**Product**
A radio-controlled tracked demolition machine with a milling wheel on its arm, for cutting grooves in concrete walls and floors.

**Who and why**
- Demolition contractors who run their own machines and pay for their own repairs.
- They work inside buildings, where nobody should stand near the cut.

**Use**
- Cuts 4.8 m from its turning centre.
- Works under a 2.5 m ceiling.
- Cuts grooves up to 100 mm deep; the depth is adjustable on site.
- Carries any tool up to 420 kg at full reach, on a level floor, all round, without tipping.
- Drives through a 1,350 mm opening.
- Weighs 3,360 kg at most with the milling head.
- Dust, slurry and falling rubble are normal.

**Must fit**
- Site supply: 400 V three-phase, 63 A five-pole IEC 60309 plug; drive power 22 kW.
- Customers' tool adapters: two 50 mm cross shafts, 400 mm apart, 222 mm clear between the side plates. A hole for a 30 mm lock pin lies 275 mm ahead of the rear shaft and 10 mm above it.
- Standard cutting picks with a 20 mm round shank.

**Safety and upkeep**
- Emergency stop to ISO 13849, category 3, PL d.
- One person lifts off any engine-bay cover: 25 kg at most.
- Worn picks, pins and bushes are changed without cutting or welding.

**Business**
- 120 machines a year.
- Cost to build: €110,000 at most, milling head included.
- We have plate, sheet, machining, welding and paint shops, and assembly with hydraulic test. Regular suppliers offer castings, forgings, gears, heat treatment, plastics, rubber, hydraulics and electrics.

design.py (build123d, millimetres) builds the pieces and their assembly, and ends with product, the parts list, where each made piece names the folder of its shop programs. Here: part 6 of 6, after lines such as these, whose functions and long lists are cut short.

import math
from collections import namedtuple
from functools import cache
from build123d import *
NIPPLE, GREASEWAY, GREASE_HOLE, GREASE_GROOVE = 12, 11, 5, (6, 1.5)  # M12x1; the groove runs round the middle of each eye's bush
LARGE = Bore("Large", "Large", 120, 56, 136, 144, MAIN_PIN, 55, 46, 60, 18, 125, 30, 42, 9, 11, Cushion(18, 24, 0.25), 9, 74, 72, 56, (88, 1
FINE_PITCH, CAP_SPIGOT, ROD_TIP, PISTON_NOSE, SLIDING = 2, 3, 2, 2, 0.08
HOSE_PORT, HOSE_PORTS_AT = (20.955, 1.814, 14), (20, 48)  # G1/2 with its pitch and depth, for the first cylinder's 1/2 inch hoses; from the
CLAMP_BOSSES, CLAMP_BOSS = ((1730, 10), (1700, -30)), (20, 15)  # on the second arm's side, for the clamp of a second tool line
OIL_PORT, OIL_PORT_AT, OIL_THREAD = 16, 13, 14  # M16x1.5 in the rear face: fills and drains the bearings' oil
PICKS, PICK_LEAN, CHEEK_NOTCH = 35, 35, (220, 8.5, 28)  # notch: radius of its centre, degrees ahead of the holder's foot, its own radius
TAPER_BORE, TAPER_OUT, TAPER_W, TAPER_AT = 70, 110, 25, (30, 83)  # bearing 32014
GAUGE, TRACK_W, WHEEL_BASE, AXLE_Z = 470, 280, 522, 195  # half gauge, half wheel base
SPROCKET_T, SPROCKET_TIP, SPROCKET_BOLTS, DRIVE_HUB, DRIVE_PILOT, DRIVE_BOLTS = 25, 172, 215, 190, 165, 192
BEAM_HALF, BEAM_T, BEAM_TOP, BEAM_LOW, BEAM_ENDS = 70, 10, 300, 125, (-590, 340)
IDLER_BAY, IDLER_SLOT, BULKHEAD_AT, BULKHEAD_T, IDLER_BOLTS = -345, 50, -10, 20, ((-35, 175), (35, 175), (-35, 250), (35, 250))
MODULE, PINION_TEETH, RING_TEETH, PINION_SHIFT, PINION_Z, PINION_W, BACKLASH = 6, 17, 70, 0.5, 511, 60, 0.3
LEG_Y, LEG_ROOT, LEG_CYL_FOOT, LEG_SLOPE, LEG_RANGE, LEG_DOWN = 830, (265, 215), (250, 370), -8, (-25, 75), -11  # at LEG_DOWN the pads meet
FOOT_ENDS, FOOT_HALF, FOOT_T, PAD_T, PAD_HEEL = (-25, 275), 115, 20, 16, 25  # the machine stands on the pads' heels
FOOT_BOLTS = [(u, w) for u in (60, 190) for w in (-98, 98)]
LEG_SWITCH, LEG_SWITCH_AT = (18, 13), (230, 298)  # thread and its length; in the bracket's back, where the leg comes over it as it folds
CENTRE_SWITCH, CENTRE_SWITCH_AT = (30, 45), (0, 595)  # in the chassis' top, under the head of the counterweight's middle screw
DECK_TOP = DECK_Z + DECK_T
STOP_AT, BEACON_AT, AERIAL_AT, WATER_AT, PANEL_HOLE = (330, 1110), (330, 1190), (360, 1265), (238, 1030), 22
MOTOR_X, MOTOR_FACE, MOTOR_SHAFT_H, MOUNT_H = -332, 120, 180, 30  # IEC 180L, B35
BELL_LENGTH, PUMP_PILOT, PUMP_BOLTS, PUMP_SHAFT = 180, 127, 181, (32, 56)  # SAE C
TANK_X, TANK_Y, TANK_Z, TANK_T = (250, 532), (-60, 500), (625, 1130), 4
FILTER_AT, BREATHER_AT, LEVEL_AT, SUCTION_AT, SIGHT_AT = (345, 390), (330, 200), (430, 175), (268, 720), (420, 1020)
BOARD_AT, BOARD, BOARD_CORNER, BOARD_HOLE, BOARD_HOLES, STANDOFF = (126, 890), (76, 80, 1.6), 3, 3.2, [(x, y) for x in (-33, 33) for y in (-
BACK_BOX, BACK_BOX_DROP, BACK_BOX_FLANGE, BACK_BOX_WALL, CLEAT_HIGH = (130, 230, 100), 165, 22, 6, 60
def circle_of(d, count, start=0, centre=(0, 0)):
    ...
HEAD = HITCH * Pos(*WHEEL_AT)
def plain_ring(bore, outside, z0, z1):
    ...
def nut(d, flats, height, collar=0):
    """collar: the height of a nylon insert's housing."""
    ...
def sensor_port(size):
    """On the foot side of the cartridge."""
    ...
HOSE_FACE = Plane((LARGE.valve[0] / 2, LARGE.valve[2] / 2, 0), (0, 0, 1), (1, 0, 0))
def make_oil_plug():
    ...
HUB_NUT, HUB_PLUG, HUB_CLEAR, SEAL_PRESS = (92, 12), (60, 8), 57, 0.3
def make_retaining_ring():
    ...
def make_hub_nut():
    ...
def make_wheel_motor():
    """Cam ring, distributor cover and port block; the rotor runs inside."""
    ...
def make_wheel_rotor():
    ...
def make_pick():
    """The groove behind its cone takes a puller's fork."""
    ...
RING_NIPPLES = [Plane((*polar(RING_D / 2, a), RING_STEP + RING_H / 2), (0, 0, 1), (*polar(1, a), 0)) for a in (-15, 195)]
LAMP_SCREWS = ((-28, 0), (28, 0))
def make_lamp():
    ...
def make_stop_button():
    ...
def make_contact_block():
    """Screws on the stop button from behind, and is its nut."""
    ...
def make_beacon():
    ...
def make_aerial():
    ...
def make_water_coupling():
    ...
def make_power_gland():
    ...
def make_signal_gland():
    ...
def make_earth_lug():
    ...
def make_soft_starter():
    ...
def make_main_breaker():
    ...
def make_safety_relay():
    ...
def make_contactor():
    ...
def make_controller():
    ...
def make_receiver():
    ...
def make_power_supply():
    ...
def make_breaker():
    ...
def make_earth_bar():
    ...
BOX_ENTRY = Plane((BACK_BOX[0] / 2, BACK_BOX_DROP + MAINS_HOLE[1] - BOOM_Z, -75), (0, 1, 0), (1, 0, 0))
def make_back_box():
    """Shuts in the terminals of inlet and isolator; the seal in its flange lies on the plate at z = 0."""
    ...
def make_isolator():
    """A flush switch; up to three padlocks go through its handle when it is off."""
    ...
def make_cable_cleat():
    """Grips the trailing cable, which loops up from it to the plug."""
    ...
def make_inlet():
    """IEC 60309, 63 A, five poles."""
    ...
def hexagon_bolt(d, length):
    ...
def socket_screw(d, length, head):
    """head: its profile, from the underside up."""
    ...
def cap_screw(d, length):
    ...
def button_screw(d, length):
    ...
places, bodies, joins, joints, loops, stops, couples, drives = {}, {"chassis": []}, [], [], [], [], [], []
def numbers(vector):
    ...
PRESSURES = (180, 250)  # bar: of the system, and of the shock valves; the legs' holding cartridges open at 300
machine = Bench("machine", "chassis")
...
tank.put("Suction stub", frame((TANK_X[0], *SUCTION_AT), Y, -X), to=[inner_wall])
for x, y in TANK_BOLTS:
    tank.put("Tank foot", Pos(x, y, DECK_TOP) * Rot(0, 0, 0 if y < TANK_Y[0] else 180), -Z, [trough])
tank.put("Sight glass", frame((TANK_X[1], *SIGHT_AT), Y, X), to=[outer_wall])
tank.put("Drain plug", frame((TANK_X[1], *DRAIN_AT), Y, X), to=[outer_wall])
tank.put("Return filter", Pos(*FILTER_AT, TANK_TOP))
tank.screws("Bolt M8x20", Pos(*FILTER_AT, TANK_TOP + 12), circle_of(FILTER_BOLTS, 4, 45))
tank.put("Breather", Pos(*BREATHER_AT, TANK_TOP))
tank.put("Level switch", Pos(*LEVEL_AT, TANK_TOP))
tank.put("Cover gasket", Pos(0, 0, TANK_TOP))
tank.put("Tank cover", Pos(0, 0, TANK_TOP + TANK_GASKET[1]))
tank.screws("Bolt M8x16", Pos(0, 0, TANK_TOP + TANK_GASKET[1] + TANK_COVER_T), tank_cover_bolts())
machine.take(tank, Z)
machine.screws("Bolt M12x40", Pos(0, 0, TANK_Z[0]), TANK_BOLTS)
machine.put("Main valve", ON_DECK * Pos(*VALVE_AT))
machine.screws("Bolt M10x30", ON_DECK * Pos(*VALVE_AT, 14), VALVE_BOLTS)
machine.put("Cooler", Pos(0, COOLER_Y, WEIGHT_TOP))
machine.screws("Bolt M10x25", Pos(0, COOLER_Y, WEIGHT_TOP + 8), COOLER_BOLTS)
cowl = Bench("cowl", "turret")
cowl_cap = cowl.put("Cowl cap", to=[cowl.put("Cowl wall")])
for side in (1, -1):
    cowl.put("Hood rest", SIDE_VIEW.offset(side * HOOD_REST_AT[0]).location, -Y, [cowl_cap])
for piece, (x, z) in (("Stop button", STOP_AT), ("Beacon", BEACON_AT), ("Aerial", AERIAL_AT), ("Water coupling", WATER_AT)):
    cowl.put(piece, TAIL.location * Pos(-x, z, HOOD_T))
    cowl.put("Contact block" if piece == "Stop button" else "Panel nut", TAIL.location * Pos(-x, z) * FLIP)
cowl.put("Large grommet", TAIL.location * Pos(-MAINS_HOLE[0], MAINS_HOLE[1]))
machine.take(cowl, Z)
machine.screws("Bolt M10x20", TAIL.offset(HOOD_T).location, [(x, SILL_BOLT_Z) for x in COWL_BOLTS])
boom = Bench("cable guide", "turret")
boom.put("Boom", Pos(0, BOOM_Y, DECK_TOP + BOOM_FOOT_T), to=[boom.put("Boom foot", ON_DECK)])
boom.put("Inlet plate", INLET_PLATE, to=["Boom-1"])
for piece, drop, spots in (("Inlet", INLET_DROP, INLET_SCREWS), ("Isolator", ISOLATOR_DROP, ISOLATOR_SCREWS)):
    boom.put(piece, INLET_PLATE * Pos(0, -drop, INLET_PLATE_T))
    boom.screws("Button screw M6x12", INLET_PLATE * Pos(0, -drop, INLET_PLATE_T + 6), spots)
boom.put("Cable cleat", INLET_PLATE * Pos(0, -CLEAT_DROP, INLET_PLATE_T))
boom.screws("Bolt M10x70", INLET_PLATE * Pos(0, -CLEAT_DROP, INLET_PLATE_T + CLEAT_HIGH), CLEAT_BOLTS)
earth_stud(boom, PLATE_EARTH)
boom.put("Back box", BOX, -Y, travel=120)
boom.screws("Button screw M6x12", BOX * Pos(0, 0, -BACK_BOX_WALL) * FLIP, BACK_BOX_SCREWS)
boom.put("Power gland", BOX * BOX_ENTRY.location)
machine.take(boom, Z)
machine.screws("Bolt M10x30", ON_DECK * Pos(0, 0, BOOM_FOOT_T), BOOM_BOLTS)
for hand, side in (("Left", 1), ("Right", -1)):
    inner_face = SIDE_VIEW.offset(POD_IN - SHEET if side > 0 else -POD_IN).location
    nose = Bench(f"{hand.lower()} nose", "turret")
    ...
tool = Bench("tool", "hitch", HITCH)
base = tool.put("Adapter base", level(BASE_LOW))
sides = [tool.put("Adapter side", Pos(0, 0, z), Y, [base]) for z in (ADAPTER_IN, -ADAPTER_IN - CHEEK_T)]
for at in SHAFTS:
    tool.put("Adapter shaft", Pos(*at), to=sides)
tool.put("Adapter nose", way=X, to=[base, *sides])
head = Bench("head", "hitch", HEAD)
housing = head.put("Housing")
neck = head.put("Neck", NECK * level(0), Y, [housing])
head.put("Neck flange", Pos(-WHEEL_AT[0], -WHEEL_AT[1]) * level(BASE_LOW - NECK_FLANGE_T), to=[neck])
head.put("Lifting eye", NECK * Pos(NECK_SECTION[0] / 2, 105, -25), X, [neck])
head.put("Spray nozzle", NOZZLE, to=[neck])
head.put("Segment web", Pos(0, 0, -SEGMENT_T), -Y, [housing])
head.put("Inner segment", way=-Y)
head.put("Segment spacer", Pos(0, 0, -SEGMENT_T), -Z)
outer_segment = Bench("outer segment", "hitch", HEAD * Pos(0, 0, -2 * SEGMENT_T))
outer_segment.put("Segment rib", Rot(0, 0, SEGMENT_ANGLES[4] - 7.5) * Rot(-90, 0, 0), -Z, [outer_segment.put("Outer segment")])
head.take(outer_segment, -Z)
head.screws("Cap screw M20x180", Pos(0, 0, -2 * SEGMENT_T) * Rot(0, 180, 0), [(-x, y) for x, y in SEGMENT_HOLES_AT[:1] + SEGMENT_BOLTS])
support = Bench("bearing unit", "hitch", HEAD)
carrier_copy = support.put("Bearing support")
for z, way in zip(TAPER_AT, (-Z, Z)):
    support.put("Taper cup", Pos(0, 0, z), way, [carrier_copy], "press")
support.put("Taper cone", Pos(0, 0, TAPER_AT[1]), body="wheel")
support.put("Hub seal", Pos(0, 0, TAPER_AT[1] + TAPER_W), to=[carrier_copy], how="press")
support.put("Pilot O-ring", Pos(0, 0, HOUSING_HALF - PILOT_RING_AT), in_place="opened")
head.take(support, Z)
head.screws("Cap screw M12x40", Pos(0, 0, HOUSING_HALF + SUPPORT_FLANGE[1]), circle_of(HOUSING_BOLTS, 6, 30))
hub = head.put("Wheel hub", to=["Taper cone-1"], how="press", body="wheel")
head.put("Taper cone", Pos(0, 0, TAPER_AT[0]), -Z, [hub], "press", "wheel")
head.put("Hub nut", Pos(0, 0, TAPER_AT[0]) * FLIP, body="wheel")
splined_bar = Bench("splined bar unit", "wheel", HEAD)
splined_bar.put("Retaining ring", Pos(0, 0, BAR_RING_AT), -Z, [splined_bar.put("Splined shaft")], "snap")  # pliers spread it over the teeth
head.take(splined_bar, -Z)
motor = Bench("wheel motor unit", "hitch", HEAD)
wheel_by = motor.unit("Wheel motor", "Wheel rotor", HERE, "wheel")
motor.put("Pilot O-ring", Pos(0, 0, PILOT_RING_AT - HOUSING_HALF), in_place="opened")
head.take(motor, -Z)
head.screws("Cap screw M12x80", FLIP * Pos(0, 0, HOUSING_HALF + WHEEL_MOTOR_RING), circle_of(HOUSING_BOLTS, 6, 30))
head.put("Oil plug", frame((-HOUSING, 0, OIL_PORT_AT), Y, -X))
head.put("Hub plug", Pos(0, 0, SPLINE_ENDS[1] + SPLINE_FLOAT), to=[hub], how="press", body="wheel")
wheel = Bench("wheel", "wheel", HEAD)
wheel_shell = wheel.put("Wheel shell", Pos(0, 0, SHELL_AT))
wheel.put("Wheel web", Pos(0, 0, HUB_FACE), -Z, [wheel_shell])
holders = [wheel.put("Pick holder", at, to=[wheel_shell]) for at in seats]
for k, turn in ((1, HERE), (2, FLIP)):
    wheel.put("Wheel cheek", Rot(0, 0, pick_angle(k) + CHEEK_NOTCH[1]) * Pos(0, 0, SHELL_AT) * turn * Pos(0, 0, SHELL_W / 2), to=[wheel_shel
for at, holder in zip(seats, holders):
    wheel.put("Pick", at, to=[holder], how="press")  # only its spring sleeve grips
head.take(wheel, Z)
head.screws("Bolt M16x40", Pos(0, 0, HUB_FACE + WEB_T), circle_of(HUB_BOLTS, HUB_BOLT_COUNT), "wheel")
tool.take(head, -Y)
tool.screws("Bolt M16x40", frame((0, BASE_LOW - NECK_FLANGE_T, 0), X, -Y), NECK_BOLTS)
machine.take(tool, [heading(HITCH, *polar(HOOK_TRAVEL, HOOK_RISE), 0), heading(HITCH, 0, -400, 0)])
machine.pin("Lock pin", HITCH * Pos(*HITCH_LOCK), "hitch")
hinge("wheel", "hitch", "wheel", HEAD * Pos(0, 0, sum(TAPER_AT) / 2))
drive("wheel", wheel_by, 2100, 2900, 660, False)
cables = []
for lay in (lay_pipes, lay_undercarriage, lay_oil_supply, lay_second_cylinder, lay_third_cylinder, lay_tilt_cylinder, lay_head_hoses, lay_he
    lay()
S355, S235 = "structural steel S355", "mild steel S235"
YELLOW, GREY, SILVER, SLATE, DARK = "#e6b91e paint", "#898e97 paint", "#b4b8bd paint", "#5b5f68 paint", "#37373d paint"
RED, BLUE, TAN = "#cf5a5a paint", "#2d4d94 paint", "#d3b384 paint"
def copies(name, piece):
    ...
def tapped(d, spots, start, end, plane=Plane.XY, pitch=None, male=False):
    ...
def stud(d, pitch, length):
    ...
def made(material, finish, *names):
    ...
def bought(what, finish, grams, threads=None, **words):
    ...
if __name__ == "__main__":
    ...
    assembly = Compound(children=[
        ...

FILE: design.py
        *copies("Hub nut", make_hub_nut()),  # Hub nut
        *copies("Retaining ring", make_retaining_ring()),  # Retaining ring
        *copies("Hub plug", plain_ring(0, HUB_PLUG[0] + SEAL_PRESS, 0, HUB_PLUG[1])),  # Hub plug
        *copies("Oil plug", make_oil_plug()),  # Oil plug
        *copies("Wheel motor", make_wheel_motor()),  # Wheel motor
        *copies("Wheel rotor", make_wheel_rotor()),  # Wheel rotor
        *copies("Pick", make_pick()),  # Pick
        *copies("Lamp", make_lamp()),  # Lamp
        *copies("Stop button", make_stop_button()),  # Stop button
        *copies("Contact block", make_contact_block()),  # Contact block
        *copies("Beacon", make_beacon()),  # Beacon
        *copies("Aerial", make_aerial()),  # Aerial
        *copies("Water coupling", make_water_coupling()),  # Water coupling
        *copies("Panel nut", nut(PANEL_HOLE, 30, 6)),  # Panel nut
        *copies("Inlet", make_inlet()),  # Inlet
        *copies("Back box", make_back_box()),  # Back box
        *copies("Cable cleat", make_cable_cleat()),  # Cable cleat
        *copies("Serrated washer", plain_ring(6.4, 11, 0, 1)),  # Serrated washer
        *copies("Earth lug", make_earth_lug()),  # Earth lug
        *copies("Power gland", make_power_gland()),  # Power gland
        *copies("Signal gland", make_signal_gland()),  # Signal gland
        *copies("Soft starter", make_soft_starter()),  # Soft starter
        *copies("Isolator", make_isolator()),  # Isolator
        *copies("Main breaker", make_main_breaker()),  # Main breaker
        *copies("Safety relay", make_safety_relay()),  # Safety relay
        *copies("Contactor", make_contactor()),  # Contactor
        *copies("Breaker", make_breaker()),  # Breaker
        *copies("Earth bar", make_earth_bar()),  # Earth bar
        *copies("Controller", make_controller()),  # Controller
        *copies("Receiver", make_receiver()),  # Receiver
        *copies("Power supply", make_power_supply()),  # Power supply
        *copies("Bolt M8x16", hexagon_bolt(8, 16)),  # Bolt M8x16
        *copies("Bolt M8x20", hexagon_bolt(8, 20)),  # Bolt M8x20
        *copies("Bolt M8x25", hexagon_bolt(8, 25)),  # Bolt M8x25
        *copies("Bolt M10x20", hexagon_bolt(10, 20)),  # Bolt M10x20
        *copies("Bolt M10x25", hexagon_bolt(10, 25)),  # Bolt M10x25
        *copies("Bolt M10x30", hexagon_bolt(10, 30)),  # Bolt M10x30
        *copies("Bolt M10x70", hexagon_bolt(10, 70)),  # Bolt M10x70
        *copies("Bolt M12x30", hexagon_bolt(12, 30)),  # Bolt M12x30
        *copies("Bolt M12x35", hexagon_bolt(12, 35)),  # Bolt M12x35
        *copies("Bolt M12x40", hexagon_bolt(12, 40)),  # Bolt M12x40
        *copies("Bolt M16x30", hexagon_bolt(16, 30)),  # Bolt M16x30
        *copies("Bolt M16x35", hexagon_bolt(16, 35)),  # Bolt M16x35
        *copies("Bolt M16x40", hexagon_bolt(16, 40)),  # Bolt M16x40
        *copies("Bolt M16x60", hexagon_bolt(16, 60)),  # Bolt M16x60
        *copies("Bolt M16x90", hexagon_bolt(16, 90)),  # Bolt M16x90
        *copies("Cap screw M20x220", cap_screw(20, 220)),  # Cap screw M20x220
        *copies("Cap screw M12x40", cap_screw(12, 40)),  # Cap screw M12x40
        *copies("Cap screw M12x80", cap_screw(12, 80)),  # Cap screw M12x80
        *copies("Cap screw M16x65", cap_screw(16, 65)),  # Cap screw M16x65
        *copies("Cap screw M20x180", cap_screw(20, 180)),  # Cap screw M20x180
        *copies("Cap screw M20x230", cap_screw(20, 230)),  # Cap screw M20x230
        *copies("Button screw M3x8", button_screw(3, 8)),  # Button screw M3x8
        *copies("Button screw M4x8", button_screw(4, 8)),  # Button screw M4x8
        *copies("Button screw M4x10", button_screw(4, 10)),  # Button screw M4x10
        *copies("Button screw M5x12", button_screw(5, 12)),  # Button screw M5x12
        *copies("Button screw M6x12", button_screw(6, 12)),  # Button screw M6x12
        *copies("Button screw M8x12", button_screw(8, 12)),  # Button screw M8x12
        *copies("Button screw M8x16", button_screw(8, 16)),  # Button screw M8x16
        *copies("Button screw M8x20", button_screw(8, 20)),  # Button screw M8x20
        *copies("Set screw M10x16", socket_screw(10, 16, [])),  # Set screw M10x16
        *copies("Earth stud", button_screw(6, 16)),  # Earth stud
        *copies("Nut M6", nut(6, 10, 5.2, 1.8)),  # Nut M6
        *copies("Nut M16", nut(16, 24, 14.8, 4.8)),  # Nut M16
        *copies("Standoff", plain_ring(3, 4.2, 0, STANDOFF)),  # Standoff
    ])

    LEG_NAMES = [name for name, *_ in LEGS]
    product = {
        "name": "Remote demolition machine with milling wheel",
        "yearly": 120,
        "pieces": {
            **made(S355, YELLOW, "First arm side", "First arm front", "First arm back", "Second arm side", "Second arm front", "Second arm back", "Hose strap", "Deep hose strap",
                   "Valve hoop", "Third arm side", "Third arm doubler", "Third arm top", "Third arm bottom", "Main tube", "Link tube", "Fork ring", "Leg ring", "Long large boss",
                   "Short large boss", "Long small boss", "Short small boss", "Right leg half", "Left leg half", "Leg floor", "Leg cover", "Rocker", "Link body",
                   "First arm lug", "Second arm lug", "Second arm rib", "Crane lug"),
            **made(S355, GREY, "Bracket face", "Bracket back", "Bracket top", "Bracket floor", "Root tube", "Bracket boss", "Belly", "Belly cover", "Spine side", "Chassis top", "Cross web",
                   "Slew drum", "Ring seat", "Track beam side", "Track beam top", "Bulkhead", "Drive plate", "Deck", "Turret cheek", "Swivel fork", "Fork pad", "Hose post", "Foot", "Hose fender"),
            **made(S355, RED, "Hitch cheek", "Hitch floor"),
            **made(S355, SLATE, "Adapter base", "Adapter side", "Adapter shaft", "Adapter nose"),
            **made(S355, SILVER, "Neck", "Neck flange", "Lifting eye"),
            **made(S355, BLUE, "Housing", "Segment web", "Segment spacer"),
            **made(S355, TAN, "Inner segment", "Outer segment", "Segment rib"),
            **made(S355, DARK, "Wheel shell", "Wheel web", "Wheel cheek", "First barrel", "Second barrel", "Third barrel", "Tilt barrel", "Leg barrel", "Large end cap", "Medium end cap",
                   "Large eye", "Small eye", "Tilt eye", "Large saddle", "Medium saddle", "Large carrier", "Medium carrier", "Large shelf", "Medium shelf"),
            **made(S355, "chrome", "First rod", "Second rod", "Third rod", "Tilt rod", "Leg rod"),
            **made(S235, DARK, "Low weight"),
            **made(S235, SLATE, "Large barrel guard", "Medium barrel guard", "Second rod guard", "Third rod guard", "Tilt rod guard", "Tongue doubler"),
            **made(S235, YELLOW, "Left hood side", "Right hood side", "Left hood roof", "Right hood roof", "Hood rim"),
            **made(S235, SILVER, "Left nose front", "Right nose front", "Left nose side", "Right nose side", "Nose return", "Nose foot", "Hood lug", "Hood rest", "Cowl wall", "Cowl cap",
                   "Cabinet shell", "Cabinet rail", "Cabinet mullion", "Cabinet floor", "Cabinet roof", "Cabinet lid", "Rub bead"),
            **made(S235, GREY, "Rub strip", "Screen", "Valve guard", "Counterweight", "Corner weight", "Boom", "Boom foot", "Inlet plate", "Tank trough", "Tank inner wall",
                   "Tank outer wall", "Tank lid", "Tank cover", "Tank baffle", "Tank foot", "Suction stub"),
            **made("alloy steel 42CrMo4", "zinc steel", "Main pin", "Short main pin", "Tilt pin", "Long link pin", "Short link pin", "Lock pin", "Bracket pin"),
            **made("alloy steel 42CrMo4", DARK, "Pick holder"),
            **made("alloy steel 42CrMo4", "blackened steel", "Pinion", "Wheel hub"),
            **made("alloy steel 42CrMo4", "zinc steel", "Main cap", "Link cap", "Lock cap"),
            **made("steel C45", GREY, "Bearing support"),
            **made("wear steel 450 HB", DARK, "Sprocket"),
            **made("phosphor bronze", "bronze", "Main bush", "Link bush", "Large eye bush", "Small eye bush", "Tilt eye bush"),
            **made("ductile iron", "blackened steel", "Large piston", "Medium piston", "Large gland", "Medium gland"),
            **made("PA12", "#a9adb2 plastic", "Lamp pocket"),
            **made("rubber NBR", "black rubber", "Cover gasket"),
            **made("FR4", "green plastic", "Fuse board"),
            "Turret ring": {"folder": "fork_ring", "material": S355, "finish": GREY},
            "Turret boss": {"folder": "long_large_boss", "material": S355, "finish": GREY},
            "Track": bought("rubber track 280 x 72 x 43 with steel cores", "#46484c rubber", 72000, material="rubber NR"),
            "Travel motor": bought("travel drive: piston motor, planetary gearbox 1:45, parking brake, face seals", DARK, 20000, tapped(12, circle_of(DRIVE_BOLTS, 8, 22.5), -BEAM_HALF, 20 - BEAM_HALF)),
            "Travel hub": bought("travel drive: piston motor, planetary gearbox 1:45, parking brake, face seals", GREY, 16000, tapped(12, circle_of(SPROCKET_BOLTS, 8), -SPROCKET_T / 2, -SPROCKET_T / 2 - 20)),
            "Idler yoke": bought("track idler 304 mm with yoke, recoil spring and grease tensioner", DARK, 17000, tapped(12, [(z - AXLE_Z, x) for x, z in IDLER_BOLTS], 0, -22, Plane.YZ.offset(WHEEL_BASE + BULKHEAD_AT))),
            "Idler": bought("track idler 304 mm with yoke, recoil spring and grease tensioner", DARK, 16000),
            "Roller axle": bought("sealed track roller 110 mm", DARK, 900, tapped(16, [(0, 0)], BEAM_HALF - BEAM_T, 32) + tapped(16, [(0, 0)], BEAM_T - BEAM_HALF, -32)),
            "Roller": bought("sealed track roller 110 mm", DARK, 3500),
            "Foot pad": bought("outrigger rubber pad with steel inserts", "black rubber", 1300, tapped(10, FOOT_BOLTS, PAD_T, 3)),
            "Lower valve": bought("proportional valve bank 24 V, 6 sections, with bus node", DARK, 17000),
            "Swivel body": bought("hydraulic rotary swivel, 3 ways, with slip ring", DARK, 14000),
            "Swivel spindle": bought("hydraulic rotary swivel, 3 ways, with slip ring", "zinc steel", 10000),
            "Swivel O-ring": bought("O-ring 120 x 2.5 NBR", "black rubber", 2, material="rubber NBR"),
            "Swivel collar": bought("push-in sealing collar for a 110 mm shaft in a 126 mm hole", "black rubber", 50, material="rubber NBR"),
            "Leg switch": bought("inductive switch 24 V M18x1, flush, 8 mm, normally closed, IP69K", "steel", 45, stud(LEG_SWITCH[0], 1, LEG_SWITCH[1])),
            "Centre switch": bought("inductive switch 24 V M30x1.5, flush, 15 mm, normally open, IP69K", "steel", 180, stud(CENTRE_SWITCH[0], 1.5, CENTRE_SWITCH[1])),
            "Load sensor": bought("pressure sensor 24 V, 400 bar, 4 to 20 mA, M12x1.5", "steel", 70, stud(12, 1.5, 8)),
            "Inner ring": bought("ball slewing ring 650 mm, inner teeth module 6 x 70, lip seals", "blackened steel", 40000),
            "Outer ring": bought("ball slewing ring 650 mm, inner teeth module 6 x 70, lip seals", "blackened steel", 48000, [thread for face in RING_NIPPLES for thread in tapped(NIPPLE, [(0, 0)], 0, -10, face, 1)]),
            "Slew motor": bought("orbital hydraulic slew motor 630 cm3 with output bearings for 50 kN, shaft DIN 5480 W55x2x26, spring brake and crossover reliefs", DARK, 24000),
            "Slew shaft": bought("orbital hydraulic slew motor 630 cm3 with output bearings for 50 kN, shaft DIN 5480 W55x2x26, spring brake and crossover reliefs", "steel", 4700, tapped(16, [(0, 0)], PINION_Z - DECK_TOP + 0.5, PINION_Z - DECK_TOP + 30)),
            "Motor": bought("three-phase motor 400 V 22 kW 1470 rpm, IEC 180L B35, with thermistors", "#47607a paint", 160000),
            "Motor shaft": bought("three-phase motor 400 V 22 kW 1470 rpm, IEC 180L B35, with thermistors", "steel", 10400),
            "Motor mount": bought("bonded machine mount 60 x 30, M12", "black rubber", 250, tapped(12, [(0, 0)], MOUNT_H, MOUNT_H - 18) + stud(12, 1.75, 18)),
            "Coupling": bought("elastic jaw coupling 48 / 32, keyed", "steel", 4500),
            "Bell housing": bought("bell housing 350 for SAE C", "aluminium", 5500, tapped(16, circle_of(PUMP_BOLTS, 2, 90), BELL_LENGTH, BELL_LENGTH - 26)),
            "Pump": bought("load-sensing axial piston pump 71 cm3 with power limiter, SAE C", DARK, 33500),
            "Pump shaft": bought("load-sensing axial piston pump 71 cm3 with power limiter, SAE C", "steel", 1500),
            "Sight glass": bought("weld-in oil sight port 40 mm, steel ring with fused glass", "steel", 150, material="mild steel S235"),
            "Return filter": bought("tank-top return filter 160 l/min with blockage switch", "aluminium", 2800),
            "Breather": bought("filler breather M20", "black plastic", 120, stud(20, 2.5, 12)),
            "Level switch": bought("oil level and temperature switch 24 V, M20", "brass", 250, stud(20, 2.5, 12)),
            "Main valve": bought("load-sensing proportional valve bank 24 V, 7 sections, with pressure sensor", DARK, 46000),
            "Cooler": bought("oil cooler 8 kW with guarded fan 24 V 150 W", "aluminium", 19000),
            "Large holding valve": bought("weld-on saddle block for a 136 tube, with spigot, G1/2 hose ports, M12x1.5 sensor port and double load-holding cartridge, 120 l/min", DARK, 1000,
                                          tapped(HOSE_PORT[0], [(at, 0) for at in HOSE_PORTS_AT], 0, -HOSE_PORT[2], HOSE_FACE, HOSE_PORT[1]) + tapped(12, [(0, 0)], 0, -10, sensor_port(LARGE), 1.5), material=S235),
            "Second holding valve": bought("weld-on saddle block for a 136 tube, with spigot, sockets for 20 mm pipe and double load-holding cartridge, 120 l/min", DARK, 2100, material=S235),
            "Medium holding valve": bought("weld-on saddle block for a 105 tube, with spigot, G1/2 ports and double load-holding cartridge, 60 l/min", DARK, 700, material=S235),
            "Large port elbow": bought("weld-on saddle elbow for a 136 tube and 22 mm pipe", DARK, 200, material=S235),
            "Medium port elbow": bought("weld-on saddle elbow for a 105 tube and 16 mm pipe", DARK, 85, material=S235),
            "Large pipe clamp": bought("weld-on pipe clamp DIN 3015 with saddle foot, 22 mm", DARK, 110, material=S235),
            "Second pipe clamp": bought("weld-on triple pipe clamp with saddle foot, 22, 20 and 20 mm", DARK, 450, material=S235),
            "Medium pipe clamp": bought("weld-on pipe clamp DIN 3015 with saddle foot, 16 mm", DARK, 80, material=S235),
            "Guard glide": bought("push-in glide 24 x 6.5 for a 10 mm hole", "black plastic", 4, material="PA6"),
            "Tool valve": bought("tool valve 24 V, 110 l/min, with drain and water passages", "zinc steel", 8000),
            "Spray nozzle": bought("weld-on elbow with flat-jet water nozzle", BLUE, 160, material="mild steel S235"),
            "Large grommet": bought("rubber grommet 40 / 22", "black rubber", 11, material="rubber EPDM"),
            "Lug grommet": bought("edge grommet 66 for 10 mm plate", "black rubber", 13, material="rubber EPDM"),
            "Spine grommet": bought("edge grommet 70 for 12 mm plate", "black rubber", 17, material="rubber EPDM"),
            "Drain plug": bought("weld-in drain boss with magnetic plug G1/2", "steel", 90, material="mild steel S235"),
            "Lid gasket": bought("self-adhesive foam gasket 8 x 3", "black rubber", 8, material="foam"),
            "Lid spacer": bought("spacer ring 4.3 x 9 x 2", "zinc steel", 1),
            "Hose clamp": bought("weld-on twin hose clamp 16 mm", "steel", 350, material="mild steel S235"),
            "Head line clamp": bought("weld-on triple hose clamp 28, 28 and 16 mm", DARK, 350, material=S235),
            "Drain clamp": bought("weld-on hose clamp DIN 3015-1, 16 mm", "steel", 70, material=S235),
            "Clamp boss": bought("weld-on threaded boss M8, 20 x 15", YELLOW, 30, tapped(8, [(0, 0)], CLAMP_BOSS[1], 0), material="mild steel S235"),
            "Line clamp": bought("weld-on triple hose clamp 8, 14 and 14 mm", "steel", 250, material=S235),
            "Deck plug": bought("push-in plug for a 32 mm hole", "black rubber", 18, material="rubber NBR"),
            "Large piston seal": bought("compact piston seal with guide rings 120 x 110 x 16", "black rubber", 33, material="rubber NBR"),
            "Medium piston seal": bought("compact piston seal with guide rings 90 x 80 x 16", "black rubber", 25, material="rubber NBR"),
            "Large rod seal": bought("rod seal 56 x 66 x 9", "blue rubber", 10, material="TPU"),
            "Small rod seal": bought("rod seal 45 x 55 x 9", "blue rubber", 8, material="TPU"),
            "Large wiper": bought("rod wiper ISO 6195 A, 56 x 64 x 5", "blue rubber", 4, material="TPU"),
            "Small wiper": bought("rod wiper ISO 6195 A, 45 x 53 x 5", "blue rubber", 4, material="TPU"),
            "Large O-ring": bought("O-ring 114 x 3.5 NBR", "black rubber", 4, material="rubber NBR"),
            "Medium O-ring": bought("O-ring 84 x 3.5 NBR", "black rubber", 3, material="rubber NBR"),
            "Large back-up ring": bought("split back-up ring 114.4 x 120 x 1.4", "white plastic", 3, material="PTFE", flexible=True),
            "Medium back-up ring": bought("split back-up ring 84.4 x 90 x 1.4", "white plastic", 2, material="PTFE", flexible=True),
            "Large rod O-ring": bought("O-ring 40 x 2.5 NBR", "black rubber", 1, material="rubber NBR"),
            "Small rod O-ring": bought("O-ring 31 x 2.5 NBR", "black rubber", 1, material="rubber NBR"),
            "Main sleeve": bought("slit expansion sleeve 60 for a tapered pin end", "zinc steel", 21),
            "Link sleeve": bought("slit expansion sleeve 50 for a tapered pin end", "zinc steel", 18),
            "Grease nipple": bought("grease nipple DIN 71412 M12x1", "zinc steel", 9, stud(NIPPLE, 1, 6)),
            "Taper cup": bought("tapered roller bearing 32014", "steel", 300),
            "Taper cone": bought("tapered roller bearing 32014", "steel", 550),
            "Hub seal": bought("cassette shaft seal 85 x 115 x 10", "black rubber", 120, material="rubber NBR"),
            "Pilot O-ring": bought("O-ring 145 x 2.5 NBR", "black rubber", 3, material="rubber NBR"),
            "Hub nut": bought("self-locking bearing nut KM14, M70x2", "steel", 240, tapped(TAPER_BORE, [(0, 0)], 0, HUB_NUT[1], pitch=FINE_PITCH)),
            "Hub plug": bought("sealing end cap 60 x 8, NBR on steel", "black rubber", 30, material="rubber NBR"),
            "Oil plug": bought("magnetic screw plug DIN 908 M16x1.5 with captive seal", "zinc steel", 25, stud(OIL_PORT, 1.5, 12)),
            "Wheel motor": bought("radial-piston hydraulic motor 735 cm3, 380 bar, hollow spline DIN 5480 N55x2.5x20", SILVER, 23000),
            "Wheel rotor": bought("radial-piston hydraulic motor 735 cm3, 380 bar, hollow spline DIN 5480 N55x2.5x20", "steel", 6000),
            "Splined shaft": bought("splined bar DIN 5480 W55x2.5x20 x 148 with a ring groove, hardened steel, sold with the motor", "blackened steel", 2500),
            "Retaining ring": bought("retaining ring DIN 471 55 x 2, spring steel", "blackened steel", 12),
            "Pick": bought("round-shank carbide pick 16/48/32/20 with puller groove and spring sleeve", "blackened steel", 250),
            "Lamp": bought("LED work lamp 24 V 20 W", "#e4e7ea plastic", 600, tapped(5, LAMP_SCREWS, 0, 12)),
            "Stop button": bought("latching emergency stop button 22 mm, IP66", "red plastic", 50, stud(PANEL_HOLE, 1.5, 28)),
            "Contact block": bought("contact block for a 22 mm stop button, two positive-opening break contacts", "yellow plastic", 45, tapped(PANEL_HOLE, [(0, 0)], 0, 27, pitch=1.5)),
            "Beacon": bought("LED warning lamp 24 V 5 W", "orange plastic", 150, stud(PANEL_HOLE, 1.5, 28)),
            "Aerial": bought("stub aerial 433 MHz", "black plastic", 80, stud(PANEL_HOLE, 1.5, 28)),
            "Water coupling": bought("claw coupling 1/2 inch, bulkhead type", "brass", 180, stud(PANEL_HOLE, 1.5, 28)),
            "Panel nut": bought("lock nut M22x1.5", "zinc steel", 12, tapped(PANEL_HOLE, [(0, 0)], 0, 6, pitch=1.5)),
            "Inlet": bought("flanged appliance inlet IEC 60309, 400 V 63 A, 5 poles, IP67", "red plastic", 700),
            "Back box": bought("flanged back box 130 x 230 x 100, IP66, with foamed-in seal and M32 entry", "light grey plastic", 800, tapped(32, [(0, 0)], 0, -BACK_BOX_WALL, BOX_ENTRY, 1.5)),
            "Cable cleat": bought("two-bolt cable cleat, 27 to 32 mm", "black plastic", 200),
            "Serrated washer": bought("serrated lock washer DIN 6798 A6.4", "zinc steel", 0.3),
            "Earth lug": bought("crimp ring lug DIN 46234, M6, 10 mm2", "copper", 3),
            "Power gland": bought("cable gland M32x1.5", "grey plastic", 35, stud(32, 1.5, 8)),
            "Signal gland": bought("cable gland M16x1.5", "grey plastic", 8, stud(16, 1.5, 8)),
            "Soft starter": bought("soft starter 400 V 22 kW with overload relay and phase monitor", "dark grey plastic", 1400),
            "Isolator": bought("flush switch-disconnector 400 V 63 A, three poles, IP66, padlockable handle", "yellow plastic", 500),
            "Main breaker": bought("three-pole circuit breaker 400 V D50", "light grey plastic", 380),
            "Safety relay": bought("two-channel safety relay 24 V, PL e: cross-short detection, monitored reset, feedback loop, three force-guided contacts", "yellow plastic", 300),
            "Contactor": bought("contactor 400 V 50 A with mirror contact, coil 24 V with suppressor", "light grey plastic", 1100),
            "Breaker": bought("three-pole miniature circuit breaker 400 V C6", "light grey plastic", 350),
            "Earth bar": bought("earth terminal bar, 12 ways, 16 mm2", "brass", 120),
            "Controller": bought("mobile machine controller 24 V with valve outputs and CAN bus", "black plastic", 900),
            "Receiver": bought("radio control receiver 24 V with two monitored stop contacts, PL d, and a start contact", "yellow plastic", 400),
            "Power supply": bought("power supply 400 V to 24 V 20 A", "aluminium", 1200),
            "Bolt M8x16": {"bought": "ISO4017 M8x16"},
            "Bolt M8x20": {"bought": "ISO4017 M8x20"},
            "Bolt M8x25": {"bought": "ISO4017 M8x25"},
            "Bolt M10x20": {"bought": "ISO4017 M10x20"},
            "Bolt M10x25": {"bought": "ISO4017 M10x25"},
            "Bolt M10x30": {"bought": "ISO4017 M10x30"},
            "Bolt M10x70": {"bought": "ISO4017 M10x70"},
            "Bolt M12x30": {"bought": "ISO4017 M12x30"},
            "Bolt M12x35": {"bought": "ISO4017 M12x35"},
            "Bolt M12x40": {"bought": "ISO4017 M12x40"},
            "Bolt M16x30": {"bought": "ISO4017 M16x30"},
            "Bolt M16x35": {"bought": "ISO4017 M16x35"},
            "Bolt M16x40": {"bought": "ISO4017 M16x40"},
            "Bolt M16x60": {"bought": "ISO4017 M16x60"},
            "Bolt M16x90": {"bought": "ISO4017 M16x90"},
            "Cap screw M12x40": {"bought": "ISO4762 M12x40"},
            "Cap screw M12x80": {"bought": "ISO4762 M12x80"},
            "Cap screw M16x65": {"bought": "ISO4762 M16x65"},
            "Cap screw M20x180": {"bought": "ISO4762 M20x180"},
            "Cap screw M20x220": {"bought": "ISO4762 M20x220"},
            "Cap screw M20x230": {"bought": "ISO4762 M20x230"},
            "Button screw M3x8": {"bought": "ISO7380 M3x8"},
            "Button screw M4x8": {"bought": "ISO7380 M4x8"},
            "Button screw M4x10": {"bought": "ISO7380 M4x10"},
            "Button screw M5x12": {"bought": "ISO7380 M5x12"},
            "Button screw M6x12": {"bought": "ISO7380 M6x12"},
            "Button screw M8x12": {"bought": "ISO7380 M8x12"},
            "Button screw M8x16": {"bought": "ISO7380 M8x16"},
            "Button screw M8x20": {"bought": "ISO7380 M8x20"},
            "Set screw M10x16": {"bought": "ISO4026 M10x16"},
            "Earth stud": {"bought": "ISO7380 M6x16"},
            "Nut M6": {"bought": "ISO7040 M6"},
            "Nut M16": {"bought": "ISO7040 M16"},
            "Standoff": {"bought": "STANDOFF M3x14"},
        },

        "bodies": bodies,
        "joins": joins,
        "joints": joints,
        "stops": stops,
        "loops": loops,
        "couples": couples,
        "drives": drives,
        "tools": [{"on": "Hitch cheek-1", "at": numbers(HEAD.position), "payload_kg": 110}],  # the hitch's 420 kg, less the head that hangs on it
        "digs": [f"Pick-{k + 1}" for k in range(PICKS)],
        "cables": cables,
        "order": machine.steps,
        "show": [
            {"move": {"left track": 120, "right track": 120, "pump drive": 720}, "seconds": 0.7},
            {"move": {**{name: LEG_DOWN for name in LEG_NAMES}, "pump drive": 1440}, "seconds": 0.8},
            {"move": {"slew": -25, "first arm": -8, "second arm": -7, "third arm": 38, "tool tilt": 18, "wheel": 720, "pump drive": 2880}, "seconds": 1.4},
            {"move": {"second arm": -16, "third arm": 21, "tool tilt": 44, "wheel": 1380, "pump drive": 3960}, "seconds": 1},
            {"move": {"second arm": -39, "third arm": 11, "tool tilt": 76, "wheel": 2040, "pump drive": 5040}, "seconds": 1},
            {"move": {"slew": 0, "first arm": 0, "second arm": 0, "third arm": 0, "tool tilt": 0, "wheel": 2520, "pump drive": 6480}, "seconds": 1.2},
        ],
        "spec": {
            "grams": 3360000,
            "volts": 400,
            "watts": 22000,
            "loads": [{"in": f"{kind} barrel-1", "bar": PRESSURES[1]} for kind in ("First", "Third")],
            "flows": [{"of": "oil", "bar": 0.3, "in": [TANK_X[0] + 20, *SUCTION_AT], "out": [TANK_X[0] - 35, *SUCTION_AT], "bore": 38}],
        },
    }
